Subject: Low automatic tugger for our parts carts

Hello,

We run parts carts between the warehouse and the assembly lines, and people now push them. We want a low driverless tugger that follows magnetic floor tape, drives under a cart, hooks it with a pin, pulls it away and leaves it at the other end. We need 300 a year.

A laden cart weighs 1000 kg, stands on four swivel castors and rolls with about 2 % resistance. On the straight we want 0.7 m/s and a start at 0.2 m/s². Bends have a radius of 1.2 m and may be taken slowly. Floors are indoor, clean, dry and level, with dips and bumps to 8 mm.

The carts stay as they are. Their frames clear the floor by 400 mm and their castors leave 550 mm between them. Two side rails, 450 mm apart inside, reach down to 330 mm and should keep the tugger in line. The catch is a 10 mm plate on the centre line, its underside at 360 mm, with a 40 mm hole for a 30 mm pin. The hole lies 80 mm behind the cart's front edge. Parking bays allow 1.4 m of length, and our service hoist takes 160 kg.

It should work an eight-hour shift, towing for about 40 % of it. Our chargers suit 51.2 V packs. One person must be able to take the battery out at the side, and to free a dead tugger from under a cart without crawling.

People share the aisles. It must stop a laden cart within 0.8 m, and we'd like it to meet ISO 3691-4. Tell us plainly where it doesn't.

We aim to pay about €8,000 each. The maker is a sheet-metal and welding shop with a small machine shop. Tooling may cost €6,000 in all, and their deburring tumbler takes nothing longer than 300 mm.

Regards,
Internal logistics

# The design

**What the cart asks of the floor**

The cart stands on its own castors, so 1000 kg is a towed mass and not a payload. With a vehicle of about 137 kg, rolling takes 1137 × 9.81 × 0.02 = 223 N, and a start at 0.2 m/s² adds 227 N. That makes 450 N through the tyres. With polyurethane on dry concrete at a friction of 0.6, the driven wheels must press down with 750 N. This governs the layout more than motor power does.

I could lift part of the cart to gain grip. That needs a lifting deck and its drive, which the price won't carry, and the carts don't need lifting. Ballast would use up the 160 kg. So I put most of the vehicle's own weight on the driven tyres and leave the support wheels just enough to keep the body upright.

**One drive unit that steers itself**

Two driven wheels fixed in the body would have to wrench body and cart round by the difference of their pulls, because the rails hold the two in line. A single steered wheel needs a steering motor and its gearing. I choose two driven wheels in a unit that swivels under the body. Running one wheel faster than the other turns it, so no steering motor is needed. The rear wheels are fixed and stand 653 mm behind the swivel, so a 1.2 m bend needs about 33° (sin⁻¹ 653/1200). The stops allow 90° each way.

Each motor with its reducer is 189 mm long. Two of them in line with the axle would take 378 mm before any wheel is fitted. I lay them across the unit, one ahead of the axle and one behind, and a spur pair of 24 and 72 teeth bridges the 72 mm offset. With the 10:1 planetary reducer this makes 30:1. A 400 W servo gives 1.27 × 30 × 0.92 = 35 Nm at the wheel. I limit the joint pull to 480 N, which asks 480/2 × 0.08 = 19 Nm of each. A 200 W motor of 0.64 Nm would give under 18 Nm, and would have to start every full cart on its peak torque. On 160 mm tyres 2790 rpm gives 0.78 m/s.

The unit hangs from a sealed crossed-roller ring, 55 × 120 × 15 mm, which takes thrust and tilting in 15 mm of height. The axle tube rocks on a 16 mm pin in bronze bushes, so both tyres stay down on a bump. Two polyurethane blocks resist the rocking and end it at 3.5°.

**Constant pressure over dips**

A rigid unit would lose the floor in the first dip. Four posts of 20 mm hardened shaft slide in ball bushes, each inside a coil spring. The springs are long and soft: 1.5 N/mm each, squeezed from 139 to 44 mm, so 4 × 1.5 × 95 = 570 N. The unit's own 30 kg brings the tyres to about 865 N. A 10 mm dip costs 60 N and leaves 805 N, which still grips with 483 N. Springs of 10 N/mm would lose 400 N in the same dip. Two preload screws trim the force on scales and make up for tyre wear.

Two bushes a post, 58 mm apart between centres, take the tilting. At 480 N on the floor each post sees 480 × 0.251/4 = 30 Nm, so a bush carries about 580 N of its 880 N. An emergency stop on a grippy floor, with 830 N, brings about 1 kN. That is over the running rating, and the static one of 1370 N leaves a factor of only 1.4. Whether this covers the shock must be worked out before release, or the bushes must grow; they are also inspected after hard stops.

This preload leaves only 185 N on the front castors and 300 N on the rear wheels, so I set them 1029 mm apart. A pull of 480 N at 365 mm height takes 480 × 365/1029 = 170 N off the front. That is enough on a level floor, but not by much. On an 8 mm bump the springs press 48 N harder and take another 30 N off the front, so the nose can lift. Before release its castors must carry at least 16 N more.

**The pin**

The catch fixes the diameter at 30 mm. The pin rises 50 mm from flush, to 389 mm, well through the plate. The hardest load is a stop on a grippy floor, where the braked tyres hold up to 830 N; to be safe I count all of it as the cart's push. The lever is 30 mm above the bush, and the bored section has 2100 mm³, so the stress is 12 MPa.

A screw drive would push the pin hard against a cart that stands slightly off. Instead a spring lifts it and a crank only presses it down. A pin that meets the frame simply waits. At the bottom the spring gives 61 N, so the crank needs 61 × 0.028 = 1.7 Nm of the gearmotor's 5 Nm, and the self-locking worm holds it there. The crank rises 6 mm further than the pin. A pin that snaps up therefore lands on a polyurethane washer and not on the crank's bearing.

Six acetal rollers on the deck, 436 mm across, run between the cart's rails.

**A body without press tools**

At 300 a year and €6,000 of tooling, a moulded or pressed shell is out. The body is laser-cut S235 with a few sawn bars. The inner plates plug together by tabs and slide into a 3 mm shell rolled from one blank, so the weld needs little fixturing. Sheet that takes M4 screws is 4 mm thick, one diameter of thread. Door, grille and sensor tray stay under 300 mm and go through the tumbler. Larger sheets with edges in reach, such as shell, deck and lid, get a 0.2 mm edge break by brush.

Pins, bushes, sleeves, yoke and axles are turned, the gear cases are milled from aluminium plate, and the drive gears are hobbed in 42CrMo4. The two lamp lenses are printed in resin, which saves an injection mould. The tyres are the one place where I spend on a mould, because the tread must be keyed to the rim.

**Power, stopping and rescue**

Towing takes 223 N × 0.78 m/s = 174 W at the tyres, perhaps 235 W from the pack. Over 40 % of the shift that averages 95 W, and the controls add about 65 W. A 51.2 V, 30 Ah pack holds 1536 Wh, good for about 9.6 hours. It weighs 14.5 kg and rides in a side drawer on bought slides with 350 mm of travel.

Stop button, contact bumper and laser scanner act on a two-channel relay, which removes motor torque and drops both motor brakes. Tyre grip of 519 N plus rolling resistance slows the train at 742/1137 = 0.65 m/s². That takes 0.47 m, and about 0.14 s of reaction adds 0.11 m.

For a dead vehicle, a small standby battery in the nose feeds the brakes and the pin's drive. A selector on the sloping panel, ahead of the cart's front edge, switches it in. The vehicle is then pushed clear.

The motor cables rise through the ring's bore, through an acetal guide and into hanging loops. They are gripped at both ends, with over 0.5 m free to twist. Most other long leads run inside along the flanks.

**Assembly and service**

The drive unit is built on the bench with its bridge, raised into the body and held by four M8 screws. The pin unit drops in from above on four M6 screws. Then come support wheels, electrics, lid, drawer and deck. Either unit comes out again without touching the other.

**Check against the brief**

- Speed 0.7 m/s: met, 0.78 m/s by gearing.
- Start at 0.2 m/s²: to be tested. It needs 450 N, and grip in a dip is 483 N if friction is 0.6. A damp floor, or castors parked crosswise, will call for a lighter cart.
- Bends of 1.2 m: met for steering angle. The body is narrow, so I hold bends to 0.3 m/s, and pull in them to 335 N, which starts a full cart at only 0.1 m/s². At 33° that pull tips the body with 335 × sin 33° × 0.365 = 67 Nm at the pin's height, or 63 Nm at the rollers', and the support wheels hold 75 Nm, so stability in bends is to be tested.
- Dips and bumps of 8 mm: open until nose and tail carry more weight, then to be tested. The driven tyres follow them, with 10 mm of suspension travel and 9 mm at one tyre by rocking, but the four support wheels are unsprung, and one of them can lift.
- Under the cart: met on a level floor. Height is 353 mm, width 475 mm over the bumper caps and 436 mm between the rails; the deck passes 20 mm under the catch, the rollers only 7 mm. The selector sits further down the 9° panel than the charging socket. In the socket's place, 86 mm up the slope, its knob would stand 13 mm higher, also 7 mm under the catch, and with the castors on an 8 mm bump it could touch a catch plate that reaches 85 mm from the centre line. On such a bump the rollers can touch only a plate that reaches 168 mm from the centre line: does yours?
- Following the tape: to be tested, with the sensor 140 mm ahead of the swivel.
- Hooking the cart: not assured. The rollers leave 7 mm to each rail, the pin only 5 mm in its hole. Rollers of 55 mm would leave 4.5 mm, but aren't in the model yet.
- Length 1.4 m: met, 1237 mm.
- Mass 160 kg: about 137 kg from the wheel loads (185 + 300 + 865 N), to be weighed.
- Eight hours: to be tested, 9.6 hours estimated for a new pack. Aged to 80 % it gives 7.7, so it must be larger, or can you charge it in breaks? Pack voltage: met.
- Battery out at the side: met. Four screws hold the pack on the drawn-out sled; without them it slides 8 mm further out, which brings its connector clear of the flank, and lifts off.
- Freeing by one person: to be tested for pushing effort.
- Stop within 0.8 m: 0.58 m worked out, to be tested on your floor.
- ISO 3691-4: missed. The scanner has no safety rating and looks only at one height, about 120 mm above the floor. What it misses, the bumper meets at full speed, and its 21 mm of stroke can't absorb that. Before any tugger runs among your people, a safety-rated scanner must replace this one, with a stop field longer than any stop measured on your floor and as wide as the cart, save at a safely monitored creep between a cart's castors. It is larger and dearer, so the nose's slot and the price have to be worked out with it. The standard's demands on the other controls, such as braking and speed, are still to be checked.
- Tooling €6,000: not costed. Laser-cut sheet and printed lenses serve it; the tyre mould counts against it, and so does a die for the bumper rail if no stock channel fits.
- Price €8,000 at 300 a year: not costed, nor are the shop's hours. The missing steering motor and the missing lift serve it; the safety-rated scanner counts against it.

On a level floor the tail has the thinnest margin: a push of 830 N takes 294 of the rear wheels' 300 N. An 8 mm bump under the driven tyres takes 18 N more, so the tail needs at least 12 N of added weight over its wheels.

The model that follows still has the unrated scanner.

design.py (build123d, millimetres) builds the pieces and their assembly, and ends with product, the parts list, where each made piece names the folder of its shop programs. Its other words: bodies: what moves as one, the first standing still; joins: how the copies of a body hold; joints: a tree, each at 0 in the pose drawn; stops: copies that meet at the end of a range; loops: pins that close a linkage; couples: gears, screws, belts and cables; followers: pushed along until they touch; rolls: how it runs on the floor; springs: their two ends; cables: drawn only; order: each copy with the way it comes from, and how far; show: about six seconds of the product at work; along: threaded on before the wire is fixed; carries: the load of its use; yearly: how many are made in a year; spec: the ratings, loads, sizes and flows of such a product; drives: what moves each axis; unit: two parts of one bought reducer or screw. Part 1 of 4:

FILE: design.py
"""Lurking tow-pin AGV for carts to 1000 kg. The nose points to -y, +x is its left side, the origin lies under the swivel."""
import math
from functools import cache

from build123d import *


# ---------------------------------------------------------------- Body
HALF_W, FRONT, REAR = 204, -511, 694
SKIRT, DECK, WALL = 44, 340, 3
NOSE_R, TAIL_R = 104, 36
INNER = HALF_W - WALL
SLIP, FIT, TAB_W = 0.1, 0.2, 30  # the inner plates' gap to the shell, their play in their slots and their tabs
INSIDE = INNER - SLIP
EDGE_BREAK = 0.2  # brushed on the cut edges that a hand meets, where a sheet is too large to tumble
NOSE_X, NOSE_Y, TAIL_Y = HALF_W - NOSE_R, FRONT + NOSE_R, REAR - TAIL_R
UNDER_DECK, SEAM = DECK - WALL, 0.7
DECK_FRONT, STEP_Y, STEP_R = -209, -238, 10
SLOPE, PANEL_Z = 9, 333.5
CREST_Y, FALL_Y = -225, -270  # between these the flank's edge drops from the deck to the panel
ARCH_FOOT, ARCH_CROWN = 136, 80
ARCH_Z, ARCH_R = 164, 10
SHELF_Z, SLOT_Z = 69, 144
SLOT_Y, SLOT_ANGLE = -432, 14.5
BAY_Y = 432  # middle of the battery door and of the grille
DOOR_W, DOOR_H, DOOR_Z = 280, 210, 170
GRILLE_W, GRILLE_H, GRILLE_Z = 240, 208, 181
GRILLE_T, GRILLE_R = 2, 12
VENT, VENT_PITCH, VENT_COUNT = (50, 7), (75, 16), (3, 11)
GRILLE_SCREWS = [(y, z) for y in (-110, 110) for z in (-81, 81)]
GRILLE_WINDOW = (204, 176)
ROLLER_X, ROLLER_Y, ROLLER_PITCH = 193, -171, 356
ROLLER_D, ROLLER_H = 50, 12
ROLLERS = [(s * ROLLER_X, ROLLER_Y + k * ROLLER_PITCH) for s in (-1, 1) for k in range(3)]
SIDE_SCREWS = [(s * ROLLER_X, ROLLER_Y + k * ROLLER_PITCH) for s in (-1, 1) for k in (0.5, 1.5)]
TAIL_SCREWS = [(-185, 674), (185, 674)]
EYES, EYE_HOLE = [(0, 29), (0, 305)], 18
PIN_Y, PIN_D = -132, 30
FLANGE_D, FLANGE_PCD = 76, 60
LAMP_Z, LAMP_H, LAMP_T = 269, 33, 7
LAMP_TILT, LAMP_ARC = 18, 88
LAMP_FIELD, LAMP_CREASE, LAMP_LINE = (14, 74), -4, (1.2, 0.5)  # the lit field's ends in degrees, the crease along it, their width and depth
LAMP_SCREWS, LAMP_LEAD = (4, 84), 14  # degrees round the corner
BUMPER_Z, BUMPER_H, BUMPER_T = 46, 25, 32
BUMPER_END, RAIL_T = -365, 11
CAP_L, CAP_WALL, CAP_BACK = 22, 1.5, 4
LIP_Z = 36  # the wall runs on down behind the bumper
SCANNER_Y, SCANNER_EARS, ANTENNA = -477, [(-39, -487), (39, -487)], (-126, -470)
EAR_T, RIB_PITCH = 4, 4.5

# ---------------------------------------------------------------- Panel: x across, y up the slope, z out of the surround
PANEL = Plane((0, STEP_Y, PANEL_Z), x_dir=(1, 0, 0), z_dir=(0, -math.sin(math.radians(SLOPE)), math.cos(math.radians(SLOPE))))
LID_X, LID_BACK, LID_FRONT = 186, -25, -260
LID_R, LID_T = 80, 4
HATCH_X, HATCH_BACK = 174, -32
HATCH_FRONT, HATCH_R = -238, 45
GUARD_X, GUARD_BACK, GUARD_FRONT = 177, -46, -229
GUARD_R, GUARD_Z, GUARD_T = 60, 15, 2
GUARD_SCREWS = [(s * x, y) for s in (-1, 1) for x, y in ((168, -65), (168, -181), (112, -212))]
SCREEN, SCREEN_FACE, SCREEN_CUT = (0, -113), (128, 102), (119, 93)
GAUGE, GAUGE_FACE, GAUGE_CUT = (-131.5, -76.5), (54, 26), (50, 23)
BREAKER, BREAKER_CUT, BREAKER_WINDOW = (146, -118), (18.8, 45.8), (25, 56)
BREAKER_SCREWS = [(x, y) for x in (-19, 19) for y in (-19, 19)]
STOP_BUTTON, RED_BUTTON, GREEN_BUTTON = (-131, -162), (-66, -194), (66, -194)
SELECTOR, CHARGE = (100, -162), (100, -76)  # the tall knob takes the lower place, clear of the cart's catch
ROUND_DEVICES, DEVICE_HOLE = [STOP_BUTTON, RED_BUTTON, GREEN_BUTTON, SELECTOR, CHARGE], 22.3  # IEC 60947-5-1 panel hole
HINGE_X, HINGE_Y, HINGE_Z = 143, -23, 8.5
HINGE_HOLES, LEAF_T, LID_OPEN = 25, 4, 100
LEAF_SCREWS = {way: [(s * HINGE_X + x * HINGE_HOLES / 2, HINGE_Y + way * HINGE_HOLES / 2) for s in (-1, 1) for x in (-1, 1)] for way in (1, -1)}
HANDLE_Y, HANDLE_SPAN, HANDLE_FOOT = -245, 100, 4
HANDLE_SCREWS = [(s * HANDLE_SPAN / 2, HANDLE_Y) for s in (-1, 1)]
LID_LOCKS = [(-91, -251), (91, -251)]
CLAMP_SCREWS, SCREEN_DEPTH = [(-40, 0), (40, 0)], 28
STAY_X, STAY_W, STAY_PIN = -172, 22, 7
STAY_ENTRY = 12  # the lid is laid on so far forward and pushed back, which hooks the stay over its pin
LUG_W, LUG_DROP, LUG_T = 18, 13, 6
STAY_Y, TIE_Y = (-80, -111), -48  # the stay's pins on lid and body; the lid's tie plate

# ---------------------------------------------------------------- Battery door: x toward the nose, y up, z outward
DOOR = Plane((-HALF_W, BAY_Y, DOOR_Z), x_dir=(0, -1, 0), z_dir=(-1, 0, 0))
PULL_Y, PULL_FACE, PULL_CUT = 35, (112, 70), (94, 54)
PULL_SCREWS = [(x, y) for x in (-51.5, 51.5) for y in (-29, 29)]
LATCH_Y, LATCH_CUT = -58, (50, 56)
LATCH_LIFT, LATCH_SCREWS = 7, [(-31, 0), (31, 0)]

# ---------------------------------------------------------------- Inside of the body
WHEEL_PLATE_T, CASTOR_T, REAR_LEDGE_T = 8, 10, 6
REAR_LEDGE_GAP = 0.8  # at each end: the rear ledge drops in once the flanks are welded fast
TAPPED_T = 4  # sheet that takes M4 screws is one diameter thick
FLOOR_Z, TIE_H = SLOT_Z + TAPPED_T, 50
LEDGE, LEDGE_L, LIFT_BAR = 20, 780, (25, 20)
MID_Y, BACK_Y = 203, 583  # rear faces of the bulkheads
SOCKET_X, BAY_Z = 160, 57  # socket wall and top of the battery floor
CASTOR_H, CASTOR_D, TRAIL = 88, 63, 22  # so low that the castors swing under the scanner's shelf
# The support wheels stand as far out as the skin lets them, and carry 185 N in front and 300 N behind. With the cart 365 above the floor the nose
# stays down to a pull of 520 N, where the tyres slip, and the tail to a push of 830 N; sideways they hold 75 Nm, against 63 Nm in a bend.
CASTORS, REAR_WHEELS = [(-143, -398), (143, -398)], [(-162, 653), (162, 653)]
CASTOR_TOP, CASTOR_HOLES = (60, 60, 3), [(x, y) for x in (-22, 22) for y in (-22, 22)]  # 60 x 60 castor plate, slotted 38 to 48
CASTOR_BAY = (108, -376)  # half width and end of the castor plate's notch, in which the leads from the slot rise
BEARER_T, STRINGER_X, SEAT_X = 10, (171, INSIDE), (155, INNER - 14)  # stringers carry the drive unit, beam seats the pin unit
SEAT_END, BEARER_TAB = -88, 16
WAY_X, MOTOR_WAY_X = 140, 45  # cable ways through the bulkheads
WAY_Z, WAY_D = 278, 40
INLET, INLET_PITCH, INLET_Z = (50, 8), (70, 16), 88  # air slots in the mid bulkhead
DIN_Y, DIN_L, DIN_SCREWS = -325, 344, (-166, 166)  # TS35 rail
BOARD_AT, BOARD, BOARD_LIFT = (10, -432), (130, 76, 1.6), 8
BOARD_HOLES = [(x, y) for x in (-60, 0, 60) for y in (-33, 33)]
SOUNDER, SOUNDER_SCREWS, FLOOR_WAY = (125, -405), [(-32, 0), (32, 0)], (-90, -402)
STANDBY, STANDBY_SIZE, STANDBY_SCREWS = (-112, -453), (76, 50, 78), [(-44, 8), (44, 8)]
SCANNER_LEADS, BUMPER_LEAD_X, LEAD_WAY_D = [(9, 84), (-9, 84)], -40, 10
DRIVERS, DRIVER_SCREWS = [(-90, 170), (90, 170)], [(x, y) for x in (-68, 68) for y in (-38, 38)]
READER, READER_SCREWS = (0, 255), [(-30, 0), (30, 0)]
FAN, FAN_GUARD_T, FAN_SCREWS = (395, 190), 1, [(x, y) for x in (-52.5, 52.5) for y in (-52.5, 52.5)]  # 120 mm fan
RESISTOR_Z, RESISTOR_SCREWS = 316, [(-58, 0), (58, 0)]
PLUG, PLUG_CUT, PLUG_SCREWS = (BAY_Y, 110), (46, 29), [(-30, 0), (30, 0)]
SLED_Z, SLED_W, SLED_H = 71, 254, 39
SLIDE_L, SLIDE_H, SLIDE_T = 350, 45, 12.7  # three-member telescopic slide
SLIDE_X, SLIDE_Z, SLIDE_WALL = -199, 97, 1.5  # its front end and its middle
OUTER_HOLES, INNER_HOLES = (35, 163, 323), (67, 195, 291)  # from its front end
BATTERY, BATTERY_X = (290, 240, 170), -25
BATTERY_END = BATTERY_X + BATTERY[0] / 2
BATTERY_SCREWS = [(x, y) for x in (-153, 153) for y in (-95, 95)]
PADS, PAD_D, OVERTRAVEL = [(BAY_Y + y, PLUG[1]) for y in (-85, 85)], 40, 5  # a slam squeezes the buffers by 4

# ---------------------------------------------------------------- Drive unit; AXLE has x to the rear, y up and z along the left axle
WHEEL_D, TREAD, TYRE_W = 160, 11, 38
WHEEL_X, WEB, CAP_D = 131, 25, 96
CAP_T, CAP_PCD = 6, 76
AXLE = Plane((0, 0, WHEEL_D / 2), x_dir=(0, 1, 0), z_dir=(1, 0, 0))
MODULE, GEAR_TEETH, PINION_TEETH = 1.5, 72, 24
BACKLASH, REDUCTION = 0.12, 10
CENTRES = MODULE * (GEAR_TEETH + PINION_TEETH) / 2
CASE_X, CASE_T = 96, 26
CASE_FLOOR, COVER_T, END_FLOAT = 8, 6, 0.2
POCKET_R, CASE_RIM = (57, 33), 9
TUBE_D, NECK_D, NECK_X = 72, 42, 36
TUBE_FLAT, FLAT_W, TUBE_PCD = 16, 30, 62
BEARING_X, SEAT_D, KEY = (46, 86), 22, (6, 18)  # sealed 6205 bearings, DIN 6885 keys
KEY_DEPTH, KEYS_X = 3.5, (116, 142)
GEAR_X, PINION_X, SEAL = 101, 105, (35, 42, 4)
REDUCER_PCD, MOTOR_PCD, REDUCER_L = 52, 70, 62
MOTOR_L = 127
COVER_DOWEL, DOWEL_DEPTH = (4, 12), 7
DOWEL_SLOT = (5, 4.05)  # the gear cover takes one dowel in a reamed hole and the other in this slot
TRAY_Z, TRAY_R, TRAY_DROP = 46, 4, 20
TRAY_X, TRAY_SCREWS = CASE_X - 2, [(-73.5, 0), (73.5, 0)]
TAPE_Y, TAPE_SCREWS = -140, (-60, 60)
YOKE_D, YOKE_Z, YOKE_ROOF = 80, 60, 134
# Two polyurethane blocks lie on the axle tube. They yield to a bump under one tyre, and pass a lean of the body on to the tyres' wide track:
# 25 Nm at 1 degree and 55 Nm at 2, on top of what the support wheels hold
BUSH_COLLAR, BUFFER, ROCK = 6, (25, 30), 3.5
YOKE_TOP, ROCKER_D, ROCKER_SEAT = (WHEEL_D + TUBE_D) / 2 + BUFFER[1], 16, 24
STOP_T, ARM_W, STOP_D = 10, 20, 14
STOP_X, BUFFER_X, SWIVEL = 73, 54, 90
PILOT_L = 22  # the yoke's spigot passes stop plate and gear, and enters the ring
RING, RING_Z, RING_PCD = (55, 120, 15), 162, (65, 105)  # crossed-roller ring RU85, its inner ring tapped M5
RING_COUNTERBORE = (9.5, 5.4)
SWIVEL_TEETH, ENCODER_TEETH, ENCODER_PCD = 120, 50, 30  # module 1
ENCODER_Y = (SWIVEL_TEETH + ENCODER_TEETH) / 2
ENCODER_POCKET, ENCODER_SHAFT = (39, 8), 15
CARRIER_Z, CARRIER_T, BRIDGE_Z = 175, 12, 241
BRIDGE_T, TRAVEL, SPOT = 12, 10, 1  # posts and sleeves stand on faces that are milled so deep
BRIDGE_SCREWS, BRIDGE_DOWELS = [(x, y) for x in (-186, 186) for y in (-60, 60)], [(-186, 0), (186, 0)]
POSTS = [(x, y) for x in (-95, 95) for y in (-58, 58)]
POST_D, SLEEVE_D, SLEEVE_L = 20, 40, 108
BALL_BUSH, SLEEVE_LIP = (32, 42), 3  # two LM20UU a post, far apart: 600 N each of their 880 N at full pull
COLLAR_D, COLLAR_T = 50, 3
SPRING_BEAM, BEAM_GAP = (20, 6), 3  # width and thickness of the beam over each pair of springs; its room under the collars
PRELOAD_SCREWS = [(x, 0) for x, y in POSTS if y > 0]
CARRIER_TOP, BRIDGE_TOP = CARRIER_Z + CARRIER_T, BRIDGE_Z + BRIDGE_T
POST_Z, SLEEVE_Z = CARRIER_TOP - SPOT, BRIDGE_Z + SPOT - COLLAR_T
SPIGOT_L = SLEEVE_Z - POST_Z - TRAVEL  # the sleeve runs on down inside its spring, and its end is the bump stop
POST_TOP = POST_Z + SLEEVE_L + 2 * TRAVEL
SPRING_TOP = SLEEVE_Z - BEAM_GAP - SPRING_BEAM[1]
# 1.5 N/mm each: with the unit's weight the tyres press with 865 N and grip with 520 N, against 450 N for a start on a level floor.
# The preload screws set this on scales, from 3 mm slacker to 3 mm tighter, and make up for worn tyres.
COIL = dict(wire=3, outer=48, active_coils=6, free_length=139, fitted_length=SPRING_TOP - POST_Z)
# In the workshop a key through the deck's front hole turns the jack screw, which lifts the drive wheels; under a cart the selector frees them
JACK, JACK_Z, JACK_T = EYES[0], 205, 12
JACK_HEAD = BRIDGE_TOP + TRAVEL + 2
SWIVEL_WAYS = {"power": (8, [(7, -7), (-7, 7)]), "signal": (6, [(-7, -4), (7, 4)]), "tape": (5, [(-2, -11)])}  # each cable's size and places
BULKHEAD_WAYS = {"power": (0, 7), "signal": (-8, -4), "tape": (7, -5)}  # outward and up in each of the mid bulkhead's inserts

# ---------------------------------------------------------------- Pin unit, about the pin's axis
STROKE, PIN_TOP, FLANGE_T = 50, DECK - 1, 16
GUIDE_D, BUSH_D, GUIDE_Z = 46, 36, 268
WIPER_H = 4
BRACKET_T, BRACKET_R, BRACKET_W = 6, 6, 150
BRACKET_Y, BRACKET_FOOT, WING_X = -54, 176, 178
BEAM_Z = PIN_TOP - FLANGE_T
BRACKET_SCREWS = [(x, y) for x in (-167, 167) for y in (-22, 30)]
BLOCK_Z, BLOCK_H, BLOCK_X = 190, 20, 68
BLOCK_FACE, BLOCK_BAR, FOLLOWER_D = -36, 12, 16
# A pin that the cart's frame has held down springs up into the catch. Its block then lands on a buffer under the bush, and not on the follower:
# the crank, whose half turn the PLC times, rises further than the pin
THROW, PIN_COLLAR_D, PIN_COLLAR_T = STROKE / 2 + 3, 42, 3
CRANK_Z, CRANK_Y, CRANK_T = BLOCK_Z + BLOCK_H + FOLLOWER_D / 2 + THROW, -47, 10
GUIDE_X, SWITCH_X, SHOULDER_D = 43, 59, 8  # ISO 7379 shoulder screws
WORM_SCREWS = [(x, y) for x in (-14, 14) for y in (-28, 12)]
PIN_BORE, SPRING_Z, SPRING_ROD = (20, 120), BLOCK_Z - 2, (14, 70)  # the spring stands inside the pin, on a rod
SPRING_SEAT_W, SPRING_SEAT_TAB = 36, 24
# 0.42 N/mm: 40 N when the pin is up, 61 N and 750 MPa when it is down; pin and block weigh 10 N
PUSH = dict(wire=1.6, outer=19, active_coils=30, free_length=267, fitted_length=BLOCK_Z + PIN_BORE[1] - SPRING_Z)

# ---------------------------------------------------------------- Shop standards
PITCH = {3: 0.5, 4: 0.7, 5: 0.8, 6: 1, 8: 1.25, 10: 1.5, 12: 1.75}
CLEAR = {3: 3.4, 4: 4.5, 5: 5.5, 6: 6.6, 8: 9, 10: 11}
STANDOFF_D, CLINCH_D = 7.1, {4: 5.4, 5: 6.4}  # holes for clinch standoffs M4, and for clinch nuts
DECK_TAP, COVER_TAP, M5_TAP = (3, 8), (4, 10), (5, 10)  # blind threads, size and depth
M6_TAP, AXLE_TAP, POST_TAP = (6, 11), (8, 17), (8, 20)
RUN, PRESS = 0.1, 0.06  # play in a bush, of which pressing it in takes half, and grip of a press fit; both on the shaft
CUT, KEEP = Mode.SUBTRACT, Mode.INTERSECT
UP, DOWN = (Align.CENTER, Align.CENTER, Align.MIN), (Align.CENTER, Align.CENTER, Align.MAX)
PX, NX, PY = (1, 0, 0), (-1, 0, 0), (0, 1, 0)
NY, PZ, NZ = (0, -1, 0), (0, 0, 1), (0, 0, -1)


def at(point, way=PZ):
    """A place whose z points the given way: out of a hole, or from a screw's tip to its head."""
    return Plane(point, z_dir=way).location


def ring(pcd, count, start=0, centre=(0, 0)):
    turns = [math.radians(start + 360 * k / count) for k in range(count)]
    return [(centre[0] + pcd / 2 * math.cos(a), centre[1] + pcd / 2 * math.sin(a)) for a in turns]


FLANGE_HOLES = ring(FLANGE_PCD, 4, 45)
CAP_HOLES = ring(CAP_PCD, 6)
INNER_RING_TAPS = ring(RING_PCD[0], 8)
INNER_RING_HOLES = [p for p in INNER_RING_TAPS if abs(p[0]) > 1]  # the other two lie over the rocker pin
OUTER_RING_HOLES = ring(RING_PCD[1], 8, 22.5)
ENCODER_HOLES = ring(ENCODER_PCD, 3, 90)
TUBE_HOLES = ring(TUBE_PCD, 6)
REDUCER_HOLES = ring(REDUCER_PCD, 4, 45)
MOTOR_HOLES = ring(MOTOR_PCD, 4, 45)


def about(centres, pattern):
    return [(c[0] + x, c[1] + y) for c in centres for x, y in pattern]


def level(points, z, way=PZ):
    return [at((x, y, z), way) for x, y in points]


def rect(x0, x1, y0, y1, r=0, mode=Mode.ADD):
    with Locations(((x0 + x1) / 2, (y0 + y1) / 2)):
        RectangleRounded(x1 - x0, y1 - y0, r, mode=mode) if r else Rectangle(x1 - x0, y1 - y0, mode=mode)


def window(centre, size, r=0):
    rect(centre[0] - size[0] / 2, centre[0] + size[0] / 2, centre[1] - size[1] / 2, centre[1] + size[1] / 2, r, CUT)


def slots(centres, size):
    """For tabs of that size."""
    for centre in centres:
        window(centre, (size[0] + FIT, size[1] + FIT))


def tabs(centres, size):
    with Locations(*centres):
        Rectangle(*size)


def holes(d, points):
    with Locations(*points):
        Circle(d / 2, mode=CUT)


def block(x0, x1, y0, y1, z0, z1, mode=Mode.ADD):
    with Locations((x0, y0, z0)):
        Box(x1 - x0, y1 - y0, z1 - z0, align=Align.MIN, mode=mode)


def pad(size, z0, z1, r=0, centre=(0, 0), mode=Mode.ADD):
    with BuildSketch() as s:
        rect(-size[0] / 2, size[0] / 2, -size[1] / 2, size[1] / 2, r)
    extrude(Pos(*centre, z0) * s.sketch, z1 - z0, mode=mode)


def rod(d, z0, z1, points=((0, 0),), mode=Mode.ADD):
    with Locations(*[(x, y, z0) for x, y in points]):
        Cylinder(d / 2, z1 - z0, align=UP, mode=mode)


def bore(d, depth, places, mode=CUT):
    with Locations(*places):
        Cylinder(d / 2, depth, align=DOWN, mode=mode)


def sunk(size, depth, places):
    """Clearance holes, countersunk for ISO 10642."""
    bore(CLEAR[size], depth, places)
    with Locations(*places):
        Cone(size / 2, 1.12 * size, 0.62 * size, align=DOWN, mode=CUT)


def tapped(size, depth, places):
    """Blind tapped holes; the drill goes three pitches further and leaves its point."""
    core, drilled = size - PITCH[size], depth + 3 * PITCH[size]
    bore(size, depth, places)
    bore(core, drilled, places)
    with Locations(*[p * Pos(0, 0, -drilled) for p in places]):
        Cone(0, core / 2, 0.3 * core, align=DOWN, mode=CUT)


def lead_in(d, places, size=0.5):
    """Chamfers the mouths of bores."""
    with Locations(*places):
        Cone(d / 2, d / 2 + size, size, align=DOWN, mode=CUT)


def outline(corners, plane=Plane.XY):
    """A face through corners (x, y), (x, y, chamfer) or (x, y, -radius)."""
    with BuildSketch() as s:
        Polygon(*[c[:2] for c in corners], align=None)
        for x, y, size in (c for c in corners if len(c) == 3):
            corner = s.vertices().sort_by_distance((x, y, 0))[0]
            chamfer(corner, size) if size > 0 else fillet(corner, -size)
    return plane * s.sketch


def turned(corners, mode=Mode.ADD):
    """Revolves a half section of (radius, z) corners about z."""
    revolve(outline(corners, Plane.XZ), Axis.Z, mode=mode)


def round_nosed(half, back, front, r, back_r=0):
    return outline([(-half, front, -r), (half, front, -r), *[(x, back, -back_r) if back_r else (x, back) for x in (half, -half)]])


def toothed(module, teeth):
    """The outline of an involute gear of 20 degrees, a tooth on +x."""
    pitch, angle = module * teeth / 2, math.radians(20)
    base, root, tip = pitch * math.cos(angle), pitch - 1.25 * module, pitch + module
    involute = lambda a: math.tan(a) - a
    half = lambda r: (math.pi * module / 2 - BACKLASH) / (2 * pitch) + involute(angle) - involute(math.acos(min(base / r, 1)))
    radii, edges = (max(base, root), pitch, tip), []
    for k in range(teeth):
        spot = lambda r, side, n=k: Vector(r, 0).rotate(Axis.Z, math.degrees(2 * math.pi * n / teeth + side * half(r)))
        edges += [Edge.make_three_point_arc(*[spot(r, side) for r in radii]) for side in (-1, 1)]
        edges += [Edge.make_line(spot(tip, -1), spot(tip, 1)), Edge.make_line(spot(root, 1), spot(root, -1, k + 1))]
        edges += [Edge.make_line(spot(root, side), spot(base, side)) for side in (-1, 1) if root < base]
    return Face(Wire(edges))


def gaps(module, teeth, z0, z1):
    """Cuts the tooth gaps into a blank."""
    rim = Face(Wire.make_circle(module * (teeth / 2 + 2))) - toothed(module, teeth)
    extrude(Pos(0, 0, z0) * rim, z1 - z0, dir=PZ, mode=CUT)


# ================================================================ The skin
# The inner plates plug into one another by tabs, and go into the shell as one frame; no tab passes through the skin.
FLOOR_TABS, WHEEL_PLATE_TABS = (-100, 100), (-70, 70)
WALL_TABS, WALL_FEET, RUNNER_FEET = (110, 220), (360, 520), (-160, -25, 110)
STRINGER_TAB, SEAT_TAB = sum(STRINGER_X) / 2 - 2, sum(SEAT_X) / 2
SEAT_Z = BEAM_Z - BRACKET_T - BEARER_T
STRINGER_SLOTS = [(s * STRINGER_TAB, BRIDGE_TOP + BEARER_T / 2) for s in (-1, 1)]
FLOOR_SLOTS = [(x, BAY_Z - WALL / 2) for x in FLOOR_TABS]


def panel_z(y):
    return PANEL_Z + (y - STEP_Y) * math.tan(math.radians(SLOPE))


def corner(side, angle, radius, z):
    """A place on a nose corner, facing out; the angle runs from the flank to the front."""
    out = Vector(side * math.cos(math.radians(angle)), -math.sin(math.radians(angle)))
    return at(Vector(side * NOSE_X, NOSE_Y, z) + out * radius, out)


def on_lamp(side, angle, radius):
    return corner(side, angle, radius, LAMP_Z - NOSE_R * math.sin(math.radians(angle)) * math.tan(math.radians(LAMP_TILT)))


def bumper_screws(out):
    return [at((x, FRONT - out, BUMPER_Z), NY) for x in (-80, 0, 80)] + [at((s * (HALF_W + out), NOSE_Y + 11, BUMPER_Z), (s, 0, 0)) for s in (-1, 1)]


def slot_outline():
    mouth = corner(1, SLOT_ANGLE, 2 * NOSE_R, 0).position
    return outline([(-NOSE_X, NOSE_Y), (-mouth.X, mouth.Y), (-mouth.X, FRONT - 1), (mouth.X, FRONT - 1), (mouth.X, mouth.Y), (NOSE_X, NOSE_Y)])


def cut_edges(sheet):
    """Where a sheet's two broad sides end."""
    edges = [edge for face in sheet.faces() if face.area > WALL * face.outer_wire().length for edge in face.edges()]
    return ShapeList(edge for edge in edges if edges.count(edge) == 1)


def rim_edges(plate):
    """Round a flat plate's outline, on both sides."""
    return [edge for face in plate.faces().filter_by(Axis.Z) for edge in face.outer_wire().edges()]


def opening_edges(plate):
    """Round a flat plate's largest opening, on both sides."""
    return [edge for face in plate.faces().filter_by(Axis.Z) for edge in face.inner_wires().sort_by(SortBy.LENGTH)[-1].edges()]


def in_weld(point):
    """Shell and rear wall butt at the tail; the nose's inner edges are welded to surround, nose floor, slot wall and shelf."""
    inner = math.hypot(max(abs(point.X) - NOSE_X, 0), min(point.Y - NOSE_Y, 0)) < NOSE_R - WALL / 2
    return abs(point.Y - TAIL_Y) < SLIP or (inner and point.Y < CREST_Y and point.Z > SHELF_Z - SLIP)


def make_shell():
    """Both flanks and the nose, rolled from one blank."""
    with BuildPart() as p:
        extrude(Pos(0, 0, LIP_Z) * round_nosed(HALF_W, TAIL_Y, FRONT, NOSE_R), DECK - LIP_Z)
        extrude(round_nosed(INNER, REAR, FRONT + WALL, NOSE_R - WALL), DECK, mode=CUT)
        flank = [(FRONT - 1, LIP_Z), (BUMPER_END, LIP_Z), (BUMPER_END, SKIRT), (-ARCH_FOOT, SKIRT), (-ARCH_CROWN, ARCH_Z, -ARCH_R),
                 (ARCH_CROWN, ARCH_Z, -ARCH_R), (ARCH_FOOT, SKIRT), (REAR, SKIRT), (REAR, DECK), (CREST_Y, DECK),
                 (FALL_Y, panel_z(FALL_Y)), (FRONT - 1, panel_z(FRONT - 1))]
        extrude(outline(flank, Plane.YZ), HALF_W + 1, both=True, mode=KEEP)
        extrude(slot_outline(), SLOT_Z, dir=PZ, mode=CUT)
        with BuildSketch(DOOR):
            RectangleRounded(DOOR_W, DOOR_H, 2)
        extrude(amount=-WALL, mode=CUT)
        with BuildSketch(GRILLE):
            RectangleRounded(*GRILLE_WINDOW, 8)
            with Locations(*GRILLE_SCREWS):
                Circle(3 / 2)
        extrude(amount=-WALL, mode=CUT)
        chamfer([e for e in cut_edges(p.part) if not in_weld(e.center())], EDGE_BREAK)
        bore(3, WALL + 2, [on_lamp(s, a, NOSE_R + 1) for s in (-1, 1) for a in LAMP_SCREWS])
        bore(7, WALL + 2, [on_lamp(s, LAMP_LEAD, NOSE_R + 1) for s in (-1, 1)])
        bore(CLINCH_D[4], WALL, bumper_screws(0)[3:])
    return p.part


def make_bumper_band():
    """The nose's wall under the scanner's slot."""
    # Welded between the shell's ends and ground flush
    with BuildPart() as p:
        extrude(Pos(0, 0, LIP_Z) * round_nosed(HALF_W, 0, FRONT, NOSE_R), SHELF_Z - LIP_Z)
        extrude(round_nosed(INNER, 0, FRONT + WALL, NOSE_R - WALL), SHELF_Z, mode=CUT)
        extrude(slot_outline(), SHELF_Z, dir=PZ, mode=KEEP)
        chamfer([e for e in cut_edges(p.part).filter_by(Plane.XY) if not in_weld(e.center())], EDGE_BREAK)
        bore(LEAD_WAY_D, WALL, [at((BUMPER_LEAD_X, FRONT, BUMPER_Z), NY)])
        bore(CLINCH_D[4], WALL, bumper_screws(0)[:3])
    return p.part


def make_rear_wall():
    with BuildPart() as p:
        with BuildSketch():
            rect(-HALF_W, HALF_W, 0, REAR, TAIL_R)
            rect(-INNER, INNER, 0, REAR - WALL, TAIL_R - WALL, CUT)
            rect(-REAR, REAR, TAIL_Y, REAR + 1, mode=KEEP)
        extrude(amount=DECK - SKIRT)
        chamfer([e for e in cut_edges(p.part) if not in_weld(e.center())], EDGE_BREAK)
    return p.part


def make_deck():
    half, back, notch = INNER - SEAM, REAR - WALL - SEAM, 14
    with BuildPart() as p:
        with BuildSketch():
            add(round_nosed(half, back, DECK_FRONT + SEAM, 1, TAIL_R - WALL - SEAM))
            holes(FLANGE_D + 2, [(0, PIN_Y)])
            holes(EYE_HOLE, EYES)
            with Locations(*[(x + math.copysign(notch, x), y) for x, y in ROLLERS]):
                SlotOverall(3 * notch, notch, mode=CUT)  # round the rollers' spacers
        extrude(amount=WALL)
        chamfer(cut_edges(p.part), EDGE_BREAK)
        sunk(3, WALL, level(SIDE_SCREWS + TAIL_SCREWS, WALL))
    return p.part


def make_nose_bulkhead():
    """Its folded top is the rounded step between deck and panel."""
    back = STEP_Y + WALL
    with BuildPart() as p:
        fold = [(STEP_Y, SKIRT), (back, SKIRT), (back, UNDER_DECK, WALL - STEP_R), (DECK_FRONT, UNDER_DECK), (DECK_FRONT, DECK),
                (STEP_Y, DECK, -STEP_R)]
        extrude(outline(fold, Plane.YZ), INSIDE, both=True)
        chamfer(cut_edges(p.part).filter_by(Axis.X), EDGE_BREAK)
        with BuildSketch(Plane.XZ.offset(-back)):
            rect(-INNER, INNER, SKIRT, UNDER_DECK - STEP_R)
            holes(WAY_D, [(s * WAY_X, WAY_Z) for s in (-1, 1)])
            slots([(x, SLOT_Z + TAPPED_T / 2) for x in FLOOR_TABS], (TAB_W, TAPPED_T))
            slots([(x, CASTOR_H + CASTOR_T / 2) for x, _ in CASTORS], (BEARER_TAB, CASTOR_T))
            slots(STRINGER_SLOTS + [(s * SEAT_TAB, SEAT_Z + BEARER_T / 2) for s in (-1, 1)], (BEARER_TAB, BEARER_T))
            rect(-INNER, INNER, UNDER_DECK - STEP_R, DECK)
        extrude(amount=DECK, both=True, mode=KEEP)
    return p.part


def make_surround():
    with BuildPart() as p:
        with BuildSketch():
            add(round_nosed(INNER, -0.65, (FRONT + WALL - STEP_Y) / math.cos(math.radians(SLOPE)), NOSE_R - WALL + 1))
            add(round_nosed(HATCH_X, HATCH_BACK, HATCH_FRONT, HATCH_R, 5), mode=CUT)
            rect(-HATCH_X - 4, STAY_X, STAY_Y[1] - LUG_W / 2, STAY_Y[1] + LUG_W / 2)  # carries the stay's lug
            holes(4, LEAF_SCREWS[1] + LID_LOCKS)
        extrude(amount=-TAPPED_T)
        chamfer(rim_edges(p.part) + opening_edges(p.part), EDGE_BREAK)
    return p.part


def make_shelf():
    with BuildPart() as p:
        with BuildSketch():
            add(round_nosed(INSIDE, 0, FRONT + WALL + SLIP, NOSE_R - WALL - SLIP))
            rect(-HALF_W, HALF_W, FRONT, SLOT_Y + 3 * WALL, mode=KEEP)
            slots([(x, SLOT_Y + WALL / 2) for x in FLOOR_TABS], (TAB_W, WALL))
            for x, _ in CASTORS:
                window((x, SLOT_Y + 3 * WALL), (56, 2 * WALL), 2)  # clears the castor's fork and screws
            holes(CLEAR[4], SCANNER_EARS)
            holes(12.5, [ANTENNA])
        extrude(amount=WALL)
        chamfer(cut_edges(p.part).filter_by(Axis.X).group_by(Axis.Y)[-1], EDGE_BREAK)
    return p.part


def make_slot_wall():
    half = NOSE_X + math.sqrt((NOSE_R - WALL - SLIP) ** 2 - (SLOT_Y - NOSE_Y) ** 2)
    with BuildPart() as p:
        with BuildSketch():
            rect(-half, half, SHELF_Z, SLOT_Z)
            for x in FLOOR_TABS:
                rect(x - TAB_W / 2, x + TAB_W / 2, SHELF_Z - WALL, FLOOR_Z)
            holes(LEAD_WAY_D, SCANNER_LEADS)
        extrude(amount=WALL)
    return p.part


def make_grille():
    with BuildPart() as p:
        with BuildSketch():
            RectangleRounded(GRILLE_W, GRILLE_H, GRILLE_R)
            with GridLocations(*VENT_PITCH, *VENT_COUNT):
                SlotOverall(*VENT, mode=CUT)
            holes(CLEAR[3], GRILLE_SCREWS)
        extrude(amount=GRILLE_T)
    return p.part


def make_door():
    with BuildPart() as p:
        with BuildSketch():
            RectangleRounded(DOOR_W - 2, DOOR_H - 2, 2)
            window((0, PULL_Y), PULL_CUT, 4)
            window((0, LATCH_Y), LATCH_CUT, 2)
            holes(3, about([(0, PULL_Y)], PULL_SCREWS) + about([(0, LATCH_Y)], LATCH_SCREWS))
        extrude(amount=-WALL)
    return p.part


def make_lid():
    with BuildPart() as p:
        with BuildSketch():
            add(round_nosed(LID_X, LID_BACK, LID_FRONT, LID_R, 2))
            for centre, size in ((SCREEN, SCREEN_CUT), (GAUGE, GAUGE_CUT), (BREAKER, BREAKER_CUT)):
                window(centre, size)
            holes(DEVICE_HOLE, ROUND_DEVICES)
            holes(STANDOFF_D, GUARD_SCREWS)
            holes(CLEAR[3], about([BREAKER], BREAKER_SCREWS))
            holes(4, LEAF_SCREWS[-1] + HANDLE_SCREWS)
        extrude(amount=LID_T)
        chamfer(rim_edges(p.part), EDGE_BREAK)
        sunk(4, LID_T, level(LID_LOCKS, LID_T))  # for screws that lock the lid in transport
    return p.part


HINGE_AT = Vector(HINGE_Y, HINGE_Z)
STAY_PINS = [Vector(y, -LUG_DROP) for y in STAY_Y]  # in the panel's y and z
STAY_SHUT = STAY_PINS[1] - STAY_PINS[0]
STAY_L = (STAY_PINS[1] - HINGE_AT - (STAY_PINS[0] - HINGE_AT).rotate(Axis.Z, -LID_OPEN)).length


def make_lid_stay():
    """Hangs from the lid at its origin; the end of its slot meets the body's pin when the lid is open."""
    play = 0.4
    first, last = STAY_SHUT.length - STAY_ENTRY, STAY_L - play / 2
    with BuildPart() as p:
        with BuildSketch():
            SlotCenterPoint((STAY_L / 2, 0), (STAY_L, 0), STAY_W)
            Circle((STAY_PIN + play) / 2, mode=CUT)
            SlotCenterPoint(((first + last) / 2, 0), (last, 0), STAY_PIN + play, mode=CUT)
            window((first, STAY_W / 2), (STAY_PIN + play, STAY_W))  # the way in, which the pin cannot reach once the hinges are screwed on
        extrude(amount=WALL)
    return p.part


def make_stay_lug():
    with BuildPart() as p:
        with BuildSketch():
            Circle(LUG_W / 2)
            rect(-LUG_W / 2, LUG_W / 2, 0, LUG_DROP)
            Circle(5 / 2, mode=CUT)
        extrude(amount=LUG_T)
    return p.part


def make_guard():
    with BuildPart() as p:
        with BuildSketch():
            add(round_nosed(GUARD_X, GUARD_BACK, GUARD_FRONT, GUARD_R, 2))
            for centre, face in ((SCREEN, SCREEN_FACE), (GAUGE, GAUGE_FACE)):
                window(centre, (face[0] + 4, face[1] + 4), 1)
            window(BREAKER, BREAKER_WINDOW, 1)
            holes(46, ROUND_DEVICES[:1])
            holes(33, ROUND_DEVICES[1:])
            holes(CLEAR[4], GUARD_SCREWS)
        extrude(amount=GUARD_T)
        chamfer(cut_edges(p.part), EDGE_BREAK)
    return p.part


GRILLE = Plane((HALF_W, BAY_Y, GRILLE_Z), x_dir=PY, z_dir=PX)
ROLLER_SEAT, ROLLER_BORE, ROLLER_BARB = (3, 10), 21.92, 21.3  # the 608 bearing snaps past a barb into a tight seat
ROLLER = [(9.75, 0, 0.3), (ROLLER_D / 2, 0, -2), (ROLLER_D / 2, ROLLER_H, -3), (ROLLER_BARB / 2, ROLLER_H, 0.8), (ROLLER_BARB / 2, ROLLER_SEAT[0]),
          (9.75, ROLLER_SEAT[0])]
SPACER_H = WALL + 1 + ROLLER_SEAT[0]
SPACER = [(4.2, 0), (6, 0, 0.3), (6, SPACER_H, 0.3), (4.2, SPACER_H)]


def make_roller():
    with BuildPart() as p:
        turned(ROLLER)
        rod(ROLLER_BORE, *ROLLER_SEAT, mode=CUT)
    return p.part


def make_roller_spacer():
    with BuildPart() as p:
        turned(SPACER)
    return p.part


def lamp_band(r0, r1, a0, a1, height, mode=Mode.ADD, z=0):
    """A band round the left corner's axis, between two angles, that falls toward the front."""
    with BuildPart() as band:
        revolve(outline([(r0, -NOSE_R), (r1, -NOSE_R), (r1, NOSE_R), (r0, NOSE_R)], Plane.XZ).rotate(Axis.Z, -a1), Axis.Z, a1 - a0)
        Box(4 * NOSE_R, 4 * NOSE_R, height * math.cos(math.radians(LAMP_TILT)), rotation=(LAMP_TILT, 0, 0), mode=KEEP)
    add(Pos(0, 0, z) * band.part, mode=mode)


@cache
def make_left_lens():
    with BuildPart() as p:
        lamp_band(NOSE_R, NOSE_R + LAMP_T, 0, LAMP_ARC, LAMP_H)
        fillet(p.faces().filter_by(GeomType.CYLINDER).sort_by(SortBy.AREA)[-1].edges(), 2.5)
        line = (NOSE_R + LAMP_T - LAMP_LINE[1], NOSE_R + LAMP_T + 1)
        lamp_band(*line, *LAMP_FIELD, LAMP_LINE[0], CUT, LAMP_CREASE)
        half = math.degrees(LAMP_LINE[0] / line[0]) / 2
        for angle in LAMP_FIELD:
            lamp_band(*line, angle - half, angle + half, LAMP_H - 7, CUT)
        lamp_band(NOSE_R - 1, NOSE_R + LAMP_T - 2, 8, LAMP_ARC - 8, LAMP_H - 7, CUT)
        bore(2, LAMP_T - 0.2, [Pos(-NOSE_X, -NOSE_Y, -LAMP_Z) * on_lamp(1, a, NOSE_R - 1) * Rot(180, 0, 0) for a in LAMP_SCREWS])
    return p.part


def make_right_lens():
    with BuildPart() as p:
        add(mirror(make_left_lens(), Plane.YZ, mode=Mode.PRIVATE))
    return p.part


@cache
def make_left_led_strip():
    with BuildPart() as p:
        lamp_band(NOSE_R, NOSE_R + 1.5, 10, LAMP_ARC - 10, 18)
        for angle in range(20, 76, 4):
            with Locations(*[Pos(-NOSE_X, -NOSE_Y, z - LAMP_Z) * on_lamp(1, angle, NOSE_R + 1) for z in (-4, 4)]):
                Box(3.5, 3.5, 2.5, align=UP)
    return p.part


def make_right_led_strip():
    with BuildPart() as p:
        add(mirror(make_left_led_strip(), Plane.YZ, mode=Mode.PRIVATE))
    return p.part


def both_halves(half):
    """A section that is symmetric about its x axis."""
    return half + [(c[0], -c[1], *c[2:]) for c in half[::-1]]


RAIL_BACK = 2.5
RAIL_SECTION = both_halves([(0, -BUMPER_H / 2), (RAIL_T, -BUMPER_H / 2), (RAIL_T, -7), (RAIL_T - 2, -7), (RAIL_T - 2, -10.5), (RAIL_BACK, -10.5)])
EDGE_NOSE = [(RAIL_T, -BUMPER_H / 2), (BUMPER_T - 9, -BUMPER_H / 2, -6), (BUMPER_T, -6, -5)]
EDGE_GROOVE = [(RAIL_T + x, depth - BUMPER_H / 2) for x, depth in ((2, 0), (3, 1.2), (4, 0))]
EDGE_SECTION = both_halves([(5.5, -4.5), (RAIL_BACK, -4.5), (RAIL_BACK, -10.2), (RAIL_T - 2, -10.2), (RAIL_T - 2, -6.8), (RAIL_T, -6.8), EDGE_NOSE[0],
                            *EDGE_GROOVE, *EDGE_NOSE[1:]])


def round_the_nose(section, mode=Mode.ADD):
    """Sweeps a section (x outward, y up) along the bumper's line."""
    with BuildLine() as line:
        FilletPolyline((HALF_W, BUMPER_END), (HALF_W, FRONT), (-HALF_W, FRONT), (-HALF_W, BUMPER_END), radius=NOSE_R)
    sweep(outline(section, Plane((HALF_W, BUMPER_END, 0), x_dir=PX, z_dir=NY)), line.wire(), mode=mode)


def make_bumper_rail():
    with BuildPart() as p:
        round_the_nose(RAIL_SECTION)
        bore(CLEAR[5], RAIL_BACK, [Pos(0, 0, -BUMPER_Z) * place for place in bumper_screws(RAIL_BACK)])
        bore(LEAD_WAY_D + 3.5, RAIL_BACK, [at((BUMPER_LEAD_X, FRONT - RAIL_BACK, 0), NY)])
    return p.part


def make_safety_edge():
    with BuildPart() as p:
        round_the_nose(EDGE_SECTION)
        round_the_nose(both_halves([(RAIL_T + 4, -8), (BUMPER_T - 10, -8), (BUMPER_T - 4, -4)]), CUT)  # contact chamber
    return p.part


def make_bumper_cap():
    half = BUMPER_H / 2 + CAP_WALL
    with BuildPart() as p:
        extrude(outline(both_halves([(0, -half), (BUMPER_T - 8, -half, -6), (BUMPER_T + CAP_WALL, -7, -5)]), Plane.XY.offset(-CAP_BACK)), CAP_L)
        extrude(outline(both_halves([(0, -BUMPER_H / 2), *EDGE_NOSE[1:]])), CAP_L, mode=CUT)
    return p.part


# ---------------------------------------------------------------- Bought fittings that show
KNUCKLE, LEAF_KNUCKLES = [at((20, 0, 0), PX)], (-8, 8)  # five knuckles, of which these two are the lid's


def hinge_leaf(way, z):
    """A leaf on one side of the hinge's axis, its underside at z."""
    pad((40, 15.5), z, z + LEAF_T, 2.5, (0, way * 12.25))
    sunk(4, LEAF_T, level([(s * HINGE_HOLES / 2, way * HINGE_HOLES / 2) for s in (-1, 1)], z + LEAF_T))


def make_hinge_foot():
    with BuildPart() as p:
        hinge_leaf(1, -HINGE_Z)
        block(-20, 20, 0, 6, -HINGE_Z, -2)
        bore(8.4, 40, KNUCKLE, Mode.ADD)
        bore(9, 8, [at((x + 4, 0, 0), PX) for x in LEAF_KNUCKLES])
        bore(4.1, 40, KNUCKLE)
    return p.part


def make_hinge_leaf():
    with BuildPart() as p:
        hinge_leaf(-1, LID_T - HINGE_Z)
        for x in LEAF_KNUCKLES:
            block(x - 3.9, x + 3.9, -6, 0, LID_T - HINGE_Z + 1, 0)
            bore(8.4, 7.8, [at((x + 3.9, 0, 0), PX)], Mode.ADD)
        bore(4, 40, KNUCKLE, Mode.ADD)
    return p.part


def make_bow_handle():
    half, high = HANDLE_SPAN / 2, 30
    with BuildPart() as p:
        bow = [(-half + 7, 0), (-half + 15, 0), (-half + 24, 22, -8), (half - 24, 22, -8), (half - 15, 0), (half - 7, 0), (half - 7, 6),
               (half - 19, high, -10), (-half + 19, high, -10), (-half + 7, 6)]
        extrude(outline(bow, Plane.XZ), 10, both=True)
        extrude(outline(both_halves([(0, -10), (HANDLE_FOOT, -10), (21, -7), (high, -7, -2.4)]), Plane.ZY), half, both=True, mode=KEEP)
        bore(2.4, HANDLE_SPAN, [at((half, y, high + 0.4), PX) for y in (-2.2, 2.2)])  # two flutes along the grip
        with BuildSketch():
            with Locations((-half + 3, 0), (half - 3, 0)):
                SlotOverall(26, 20)
        extrude(amount=HANDLE_FOOT)
        sunk(4, HANDLE_FOOT, level([(-half, 0), (half, 0)], HANDLE_FOOT))
    return p.part


def make_screen():
    with BuildPart() as p:
        pad(SCREEN_FACE, 0, 7, 4)
        chamfer(p.faces().sort_by(Axis.Z)[-1].edges(), 1.5)
        pad((100, 60), 5.5, 7, mode=CUT)
        rod(2.5, 6.5, 7, [(-28, 40), (-16, 40)], CUT)  # status lamps
        pad((SCREEN_CUT[0] - 1, SCREEN_CUT[1] - 1), -SCREEN_DEPTH, 0, 2)
        pad((30, 12), -SCREEN_DEPTH - 8, -SCREEN_DEPTH, 1, (0, 34))  # power and data socket
        bore(4, 9, level(CLAMP_SCREWS, -SCREEN_DEPTH, NZ))
    return p.part


def make_screen_glass():
    with BuildPart() as p:
        pad((100, 60), 5.5, 6.2)
    return p.part

def make_gauge():
    with BuildPart() as p:
        pad(GAUGE_FACE, 0, 3, 1.5)
        pad((40, 16), 2.5, 3, mode=CUT)
        pad((GAUGE_CUT[0] - 0.6, GAUGE_CUT[1] - 0.6), -20, 0)
        half = GAUGE_CUT[0] / 2
        for s in (-1, 1):  # spring barbs behind the lid
            barb = [(s * (half - 1), -LID_T), (s * (half + 0.7), -LID_T), (s * (half - 0.3), -12), (s * (half - 1), -12)]
            extrude(outline(barb, Plane.XZ), 4, both=True)
            pad((1.5, GAUGE_CUT[1]), -16, 0, centre=(s * (half - 2), 0), mode=CUT)
    return p.part


def make_breaker():
    with BuildPart() as p:
        pad((18, 45), -LID_T, 3)
        pad((46, 50), -LID_T - 5, -LID_T, 2)  # panel flange
        pad((18, 78), -62, -LID_T - 5)
        pad((14, 32), -2, 3, mode=CUT)
        bore(2, 17, [at((8.5, 0, 0), PX)])
        bore(3, 5, level(BREAKER_SCREWS, -LID_T))
    return p.part


def make_breaker_toggle():
    with BuildPart() as p:
        extrude(outline([(-16, 3), (-16, -2), (16, -2), (16, 1), (2, 3), (-8, 12, -1.5), (-15, 11, -1.5)], Plane.YZ), 7, both=True)
        bore(2, 17, [at((8.5, 0, 0), PX)], Mode.ADD)  # its pivot
    return p.part


def panel_device(height, pocket, depth):
    """The bezel and threaded barrel of a 22 mm device, its plug behind."""
    turned([(0, -40), (8, -40), (8, -30), (10, -30), (10, -14), (11, -14), (11, 0), (14.5, 0), (14.5, height, 1), (pocket / 2, height),
            (pocket / 2, height - depth), (0, height - depth)])


def make_button():
    with BuildPart() as p:
        panel_device(13, 24, 9)
    return p.part


def make_button_cap():
    with BuildPart() as p:
        turned([(0, 8), (11.8, 8), (11.8, 14, -1.5), (0, 14)])
    return p.part


def make_selector_knob():
    with BuildPart() as p:
        turned([(0, 8), (11.8, 8), (11.8, 13), (13.5, 13), (13.5, 16, -1.5), (0, 16)])
        extrude(outline([(-13, 15), (13, 15), (12, 26.5, -3), (-12, 23, -4)], Plane.YZ), 3.5, both=True)
    return p.part


def make_stop_head():
    top = 29
    with BuildPart() as p:
        turned([(0, 8), (11.8, 8), (11.8, 17), (16.5, 17, 0.5), (17.5, 24), (18.5, 24), (18.5, top, -2), (0, top)])
        with BuildSketch(Plane.XY.offset(top)):  # three sunk arrows show the way to twist it free
            with PolarLocations(0, 3):
                SlotArc(Edge.make_circle(13, start_angle=0, end_angle=70), 2)
                Polygon((10.4, 0.5), (13, -5.5), (15.4, 0.5), align=None)
        extrude(amount=-0.6, mode=CUT)
    return p.part


def make_charge_socket():
    with BuildPart() as p:
        panel_device(8, 21, 7)
    return p.part


def make_charge_insert():
    with BuildPart() as p:
        rod(21, 1, 6.5)
        rod(4.5, 2, 6.5, [(-5, 0), (5, 0)], CUT)
        pad((3, 5), 4, 6.5, centre=(0, 9), mode=CUT)
    return p.part


def make_ring_nut():
    with BuildPart() as p:
        with BuildSketch():
            RegularPolygon(13.5, 6, major_radius=False)
            Circle(11, mode=CUT)
        extrude(amount=4)
    return p.part


def make_pull_dish():
    with BuildPart() as p:
        pad(PULL_FACE, 0, 2, 4)
        pad((PULL_CUT[0] - 0.6, PULL_CUT[1] - 0.6), -13, 0, 4)
        pad((PULL_CUT[0] - 4, PULL_CUT[1] - 4), -11.5, 2, 3, mode=CUT)
        pad((PULL_CUT[0] - 3, 11.5), -12, 2, 1, (0, 19.75))  # covers the bail's spring
        sunk(3, 2, level(PULL_SCREWS, 2))
    return p.part


def make_pull_bail():
    with BuildPart() as p:
        with BuildLine(Plane.XY.offset(-4)) as line:
            FilletPolyline((-37, 14), (-37, -16), (37, -16), (37, 14), radius=10)
        with BuildSketch(Plane((-37, 14, -4), z_dir=NY)):
            Circle(4)
        sweep(path=line.wire())
    return p.part


def make_latch_case():
    with BuildPart() as p:
        pad((LATCH_CUT[0] - 0.8, LATCH_CUT[1] - 0.8), -19, 0.5, 2)
        pad((70, 20), -WALL - 2, -WALL, 3)
        pad((42, 48), -17, 0.5, mode=CUT)
        block(-9.1, 9.1, -LATCH_CUT[1], 0, -10.6, -4.4, CUT)
        bore(CLEAR[3], 2, level(LATCH_SCREWS, -WALL))
    return p.part


def make_latch_slide():
    tip = -DOOR_H / 2 - LATCH_Y - LATCH_LIFT + 2
    with BuildPart() as p:
        block(-20.9, 20.9, -24, 24 - LATCH_LIFT, -16.9, -1)
        block(-18, 18, -20, 0, -14, -1, CUT)  # the finger's hollow
        bolt = [(-23, -4.5), (tip, -4.5), (tip, -5.5), (tip + 6, -10.5), (-23, -10.5)]  # 1.5 clear of the sill, with a lead-in
        extrude(outline(bolt, Plane.YZ), 9, both=True)
    return p.part


def make_scanner():
    ears = [(x, y - SCANNER_Y) for x, y in SCANNER_EARS]
    with BuildPart() as p:
        with BuildSketch() as base:
            RectangleRounded(60, 60, 13)
        extrude(amount=30)
        chamfer(p.faces().sort_by(Axis.Z)[-1].edges(), 3)
        rim = base.wire()
        count = 4 * round(rim.length / RIB_PITCH / 4)
        for point, way in ((rim @ (k / count), rim % (k / count)) for k in range(count)):  # ribs; in front they stop above the status window
            with Locations(Plane(point + Vector(0, 0, 30), x_dir=way, z_dir=PZ)):
                Box(1.6, 2.4, 8 if point.Y < -25 else 24, align=DOWN, mode=CUT)
        turned([(0, 30), (26, 30), (26, 36), (24, 36), (21, 62), (22.5, 62), (22.5, 68, -3), (0, 68)])
        with BuildSketch():
            with Locations((0, ears[0][1])):
                SlotCenterToCenter(ears[1][0] - ears[0][0], 12)
        extrude(amount=EAR_T)
        rod(CLEAR[4], 0, EAR_T, ears, CUT)
        block(-9, 9, -30, -29.4, 8, 18, CUT)  # status window with three lamps
        bore(2.5, 0.5, [at((x, -29.4, 13), NY) for x in (-5, 0, 5)])
    return p.part


def make_antenna():
    with BuildPart() as p:
        turned([(0, -12), (6, -12), (6, 0), (23, 0), (23, 15, -3), (0, 16)])
    return p.part


RIM_R, TYRE_Z = WHEEL_D / 2 - TREAD, 1
RIB_R, RIB_Z = RIM_R + 2, (11, 27)  # a knurled rib round the rim keys the tyre
RIM = [(RIM_R, 0), (RIM_R, RIB_Z[0]), (RIB_R, RIB_Z[0]), (RIB_R, RIB_Z[1]), (RIM_R, RIB_Z[1]), (RIM_R, TYRE_W)]
WHEEL = [(SEAT_D / 2, 0, 0.8), (20, 0), (20, TYRE_Z), *[(r, TYRE_Z + z) for r, z in RIM], (RIM_R - 6, TYRE_Z + TYRE_W, 1), (RIM_R - 6, WEB, -2),
         (SEAT_D / 2, WEB, 0.5)]
TYRE = [(WHEEL_D / 2 - 0.4, 0, -2), (WHEEL_D / 2, TYRE_W / 2), (WHEEL_D / 2 - 0.4, TYRE_W, -2), *RIM[::-1]]
KEYWAY = dict(w=KEY[0], to=SEAT_D / 2 + 2.8)


def keyway(w, to, length):
    block(0, to, -w / 2, w / 2, 0, length, CUT)


def make_wheel():
    with BuildPart() as p:
        turned(WHEEL)
        keyway(**KEYWAY, length=WEB)
        tapped(*M5_TAP, level(CAP_HOLES, WEB))
    return p.part


def make_tyre():
    with BuildPart() as p:
        turned(TYRE)
    return p.part


def make_hub_cap():
    with BuildPart() as p:
        with BuildSketch():
            Circle(CAP_D / 2)
            holes(CLEAR[5], CAP_HOLES)
        extrude(amount=CAP_T)
        sunk(8, CAP_T, level([(0, 0)], CAP_T))
    return p.part


GUIDE_L, FLANGE_COUNTERBORE = PIN_TOP - GUIDE_Z, (11, 4)
PIN_L, PIN_R = PIN_TOP - BLOCK_Z, (PIN_D - RUN) / 2
FLANGE = [(BUSH_D / 2, 0, 1), (GUIDE_D / 2, 0, 1), (GUIDE_D / 2, GUIDE_L - FLANGE_T), (FLANGE_D / 2, GUIDE_L - FLANGE_T, 0.5),
          (FLANGE_D / 2, GUIDE_L, 0.5), (BUSH_D / 2, GUIDE_L, 0.5)]
TOW_PIN = [(0, PIN_BORE[1]), (PIN_BORE[0] / 2, PIN_BORE[1]), (PIN_BORE[0] / 2, 0, 1), (PIN_R, 0, 1), (PIN_R, PIN_L, 1.5), (2.5, PIN_L),
           (0, PIN_L - 2.5)]


def make_pin_flange():
    with BuildPart() as p:
        turned(FLANGE)
        bore(CLEAR[6], FLANGE_T, level(FLANGE_HOLES, GUIDE_L))
        bore(*FLANGE_COUNTERBORE, level(FLANGE_HOLES, GUIDE_L))
    return p.part


def make_tow_pin():
    with BuildPart() as p:
        turned(TOW_PIN)
    return p.part


# ================================================================ Inside the welded body
def make_nose_floor():
    with BuildPart() as p:
        with BuildSketch():
            add(round_nosed(INSIDE, STEP_Y, FRONT + WALL + SLIP, NOSE_R - WALL - SLIP))
            tabs([(x, STEP_Y) for x in FLOOR_TABS], (TAB_W, 2 * WALL))
            slots([(x, SLOT_Y + WALL / 2) for x in FLOOR_TABS], (TAB_W, WALL))
            holes(4, [(x, DIN_Y) for x in DIN_SCREWS] + about([SOUNDER], SOUNDER_SCREWS) + about([STANDBY], STANDBY_SCREWS))
            holes(3, about([BOARD_AT], BOARD_HOLES))
            holes(WAY_D, [FLOOR_WAY])
            holes(30, [SOUNDER])
        extrude(amount=TAPPED_T)
    return p.part


def make_castor_plate():
    """Spans the flanks in front of the nose bulkhead; two pads reach forward to the slot wall."""
    with BuildPart() as p:
        with BuildSketch():
            add(round_nosed(INSIDE, STEP_Y, FRONT + WALL + SLIP, NOSE_R - WALL - SLIP))
            rect(-HALF_W, HALF_W, SLOT_Y + WALL + 1, 0, mode=KEEP)
            rect(-CASTOR_BAY[0], CASTOR_BAY[0], FRONT, CASTOR_BAY[1], 10, CUT)
            tabs([(x, STEP_Y) for x, _ in CASTORS], (BEARER_TAB, 2 * WALL))
            holes(6, about(CASTORS, CASTOR_HOLES))
        extrude(amount=CASTOR_T)
    return p.part


def tail_plate(front, half):
    back, r = REAR - WALL - SLIP, TAIL_R - WALL - SLIP
    return outline([(-half, front), (half, front), (half, back, -r), (-half, back, -r)])


def make_wheel_plate():
    with BuildPart() as p:
        with BuildSketch():
            add(tail_plate(BACK_Y, INSIDE))
            tabs([(x, BACK_Y) for x in WHEEL_PLATE_TABS], (TAB_W, 2 * WALL))
            holes(6, about(REAR_WHEELS, CASTOR_HOLES))
        extrude(amount=WHEEL_PLATE_T)
    return p.part


def make_rear_ledge():
    with BuildPart() as p:
        with BuildSketch():
            add(tail_plate(TAIL_Y - 8, INNER - REAR_LEDGE_GAP))
            holes(3, TAIL_SCREWS)
        extrude(amount=REAR_LEDGE_T)
    return p.part


LEDGE_HOLES = level([(ROLLER_X - INNER + LEDGE / 2, k * ROLLER_PITCH / 2) for k in range(-2, 3)], 0)  # for rollers and deck screws in turn


def make_ledge():
    """Carries the deck and three rollers; its origin is under the middle one."""
    with BuildPart() as p:
        Box(LEDGE, LEDGE_L, LEDGE, align=DOWN)
        bore(8, LEDGE, LEDGE_HOLES[::2])
        tapped(*DECK_TAP, LEDGE_HOLES[1::2])
    return p.part
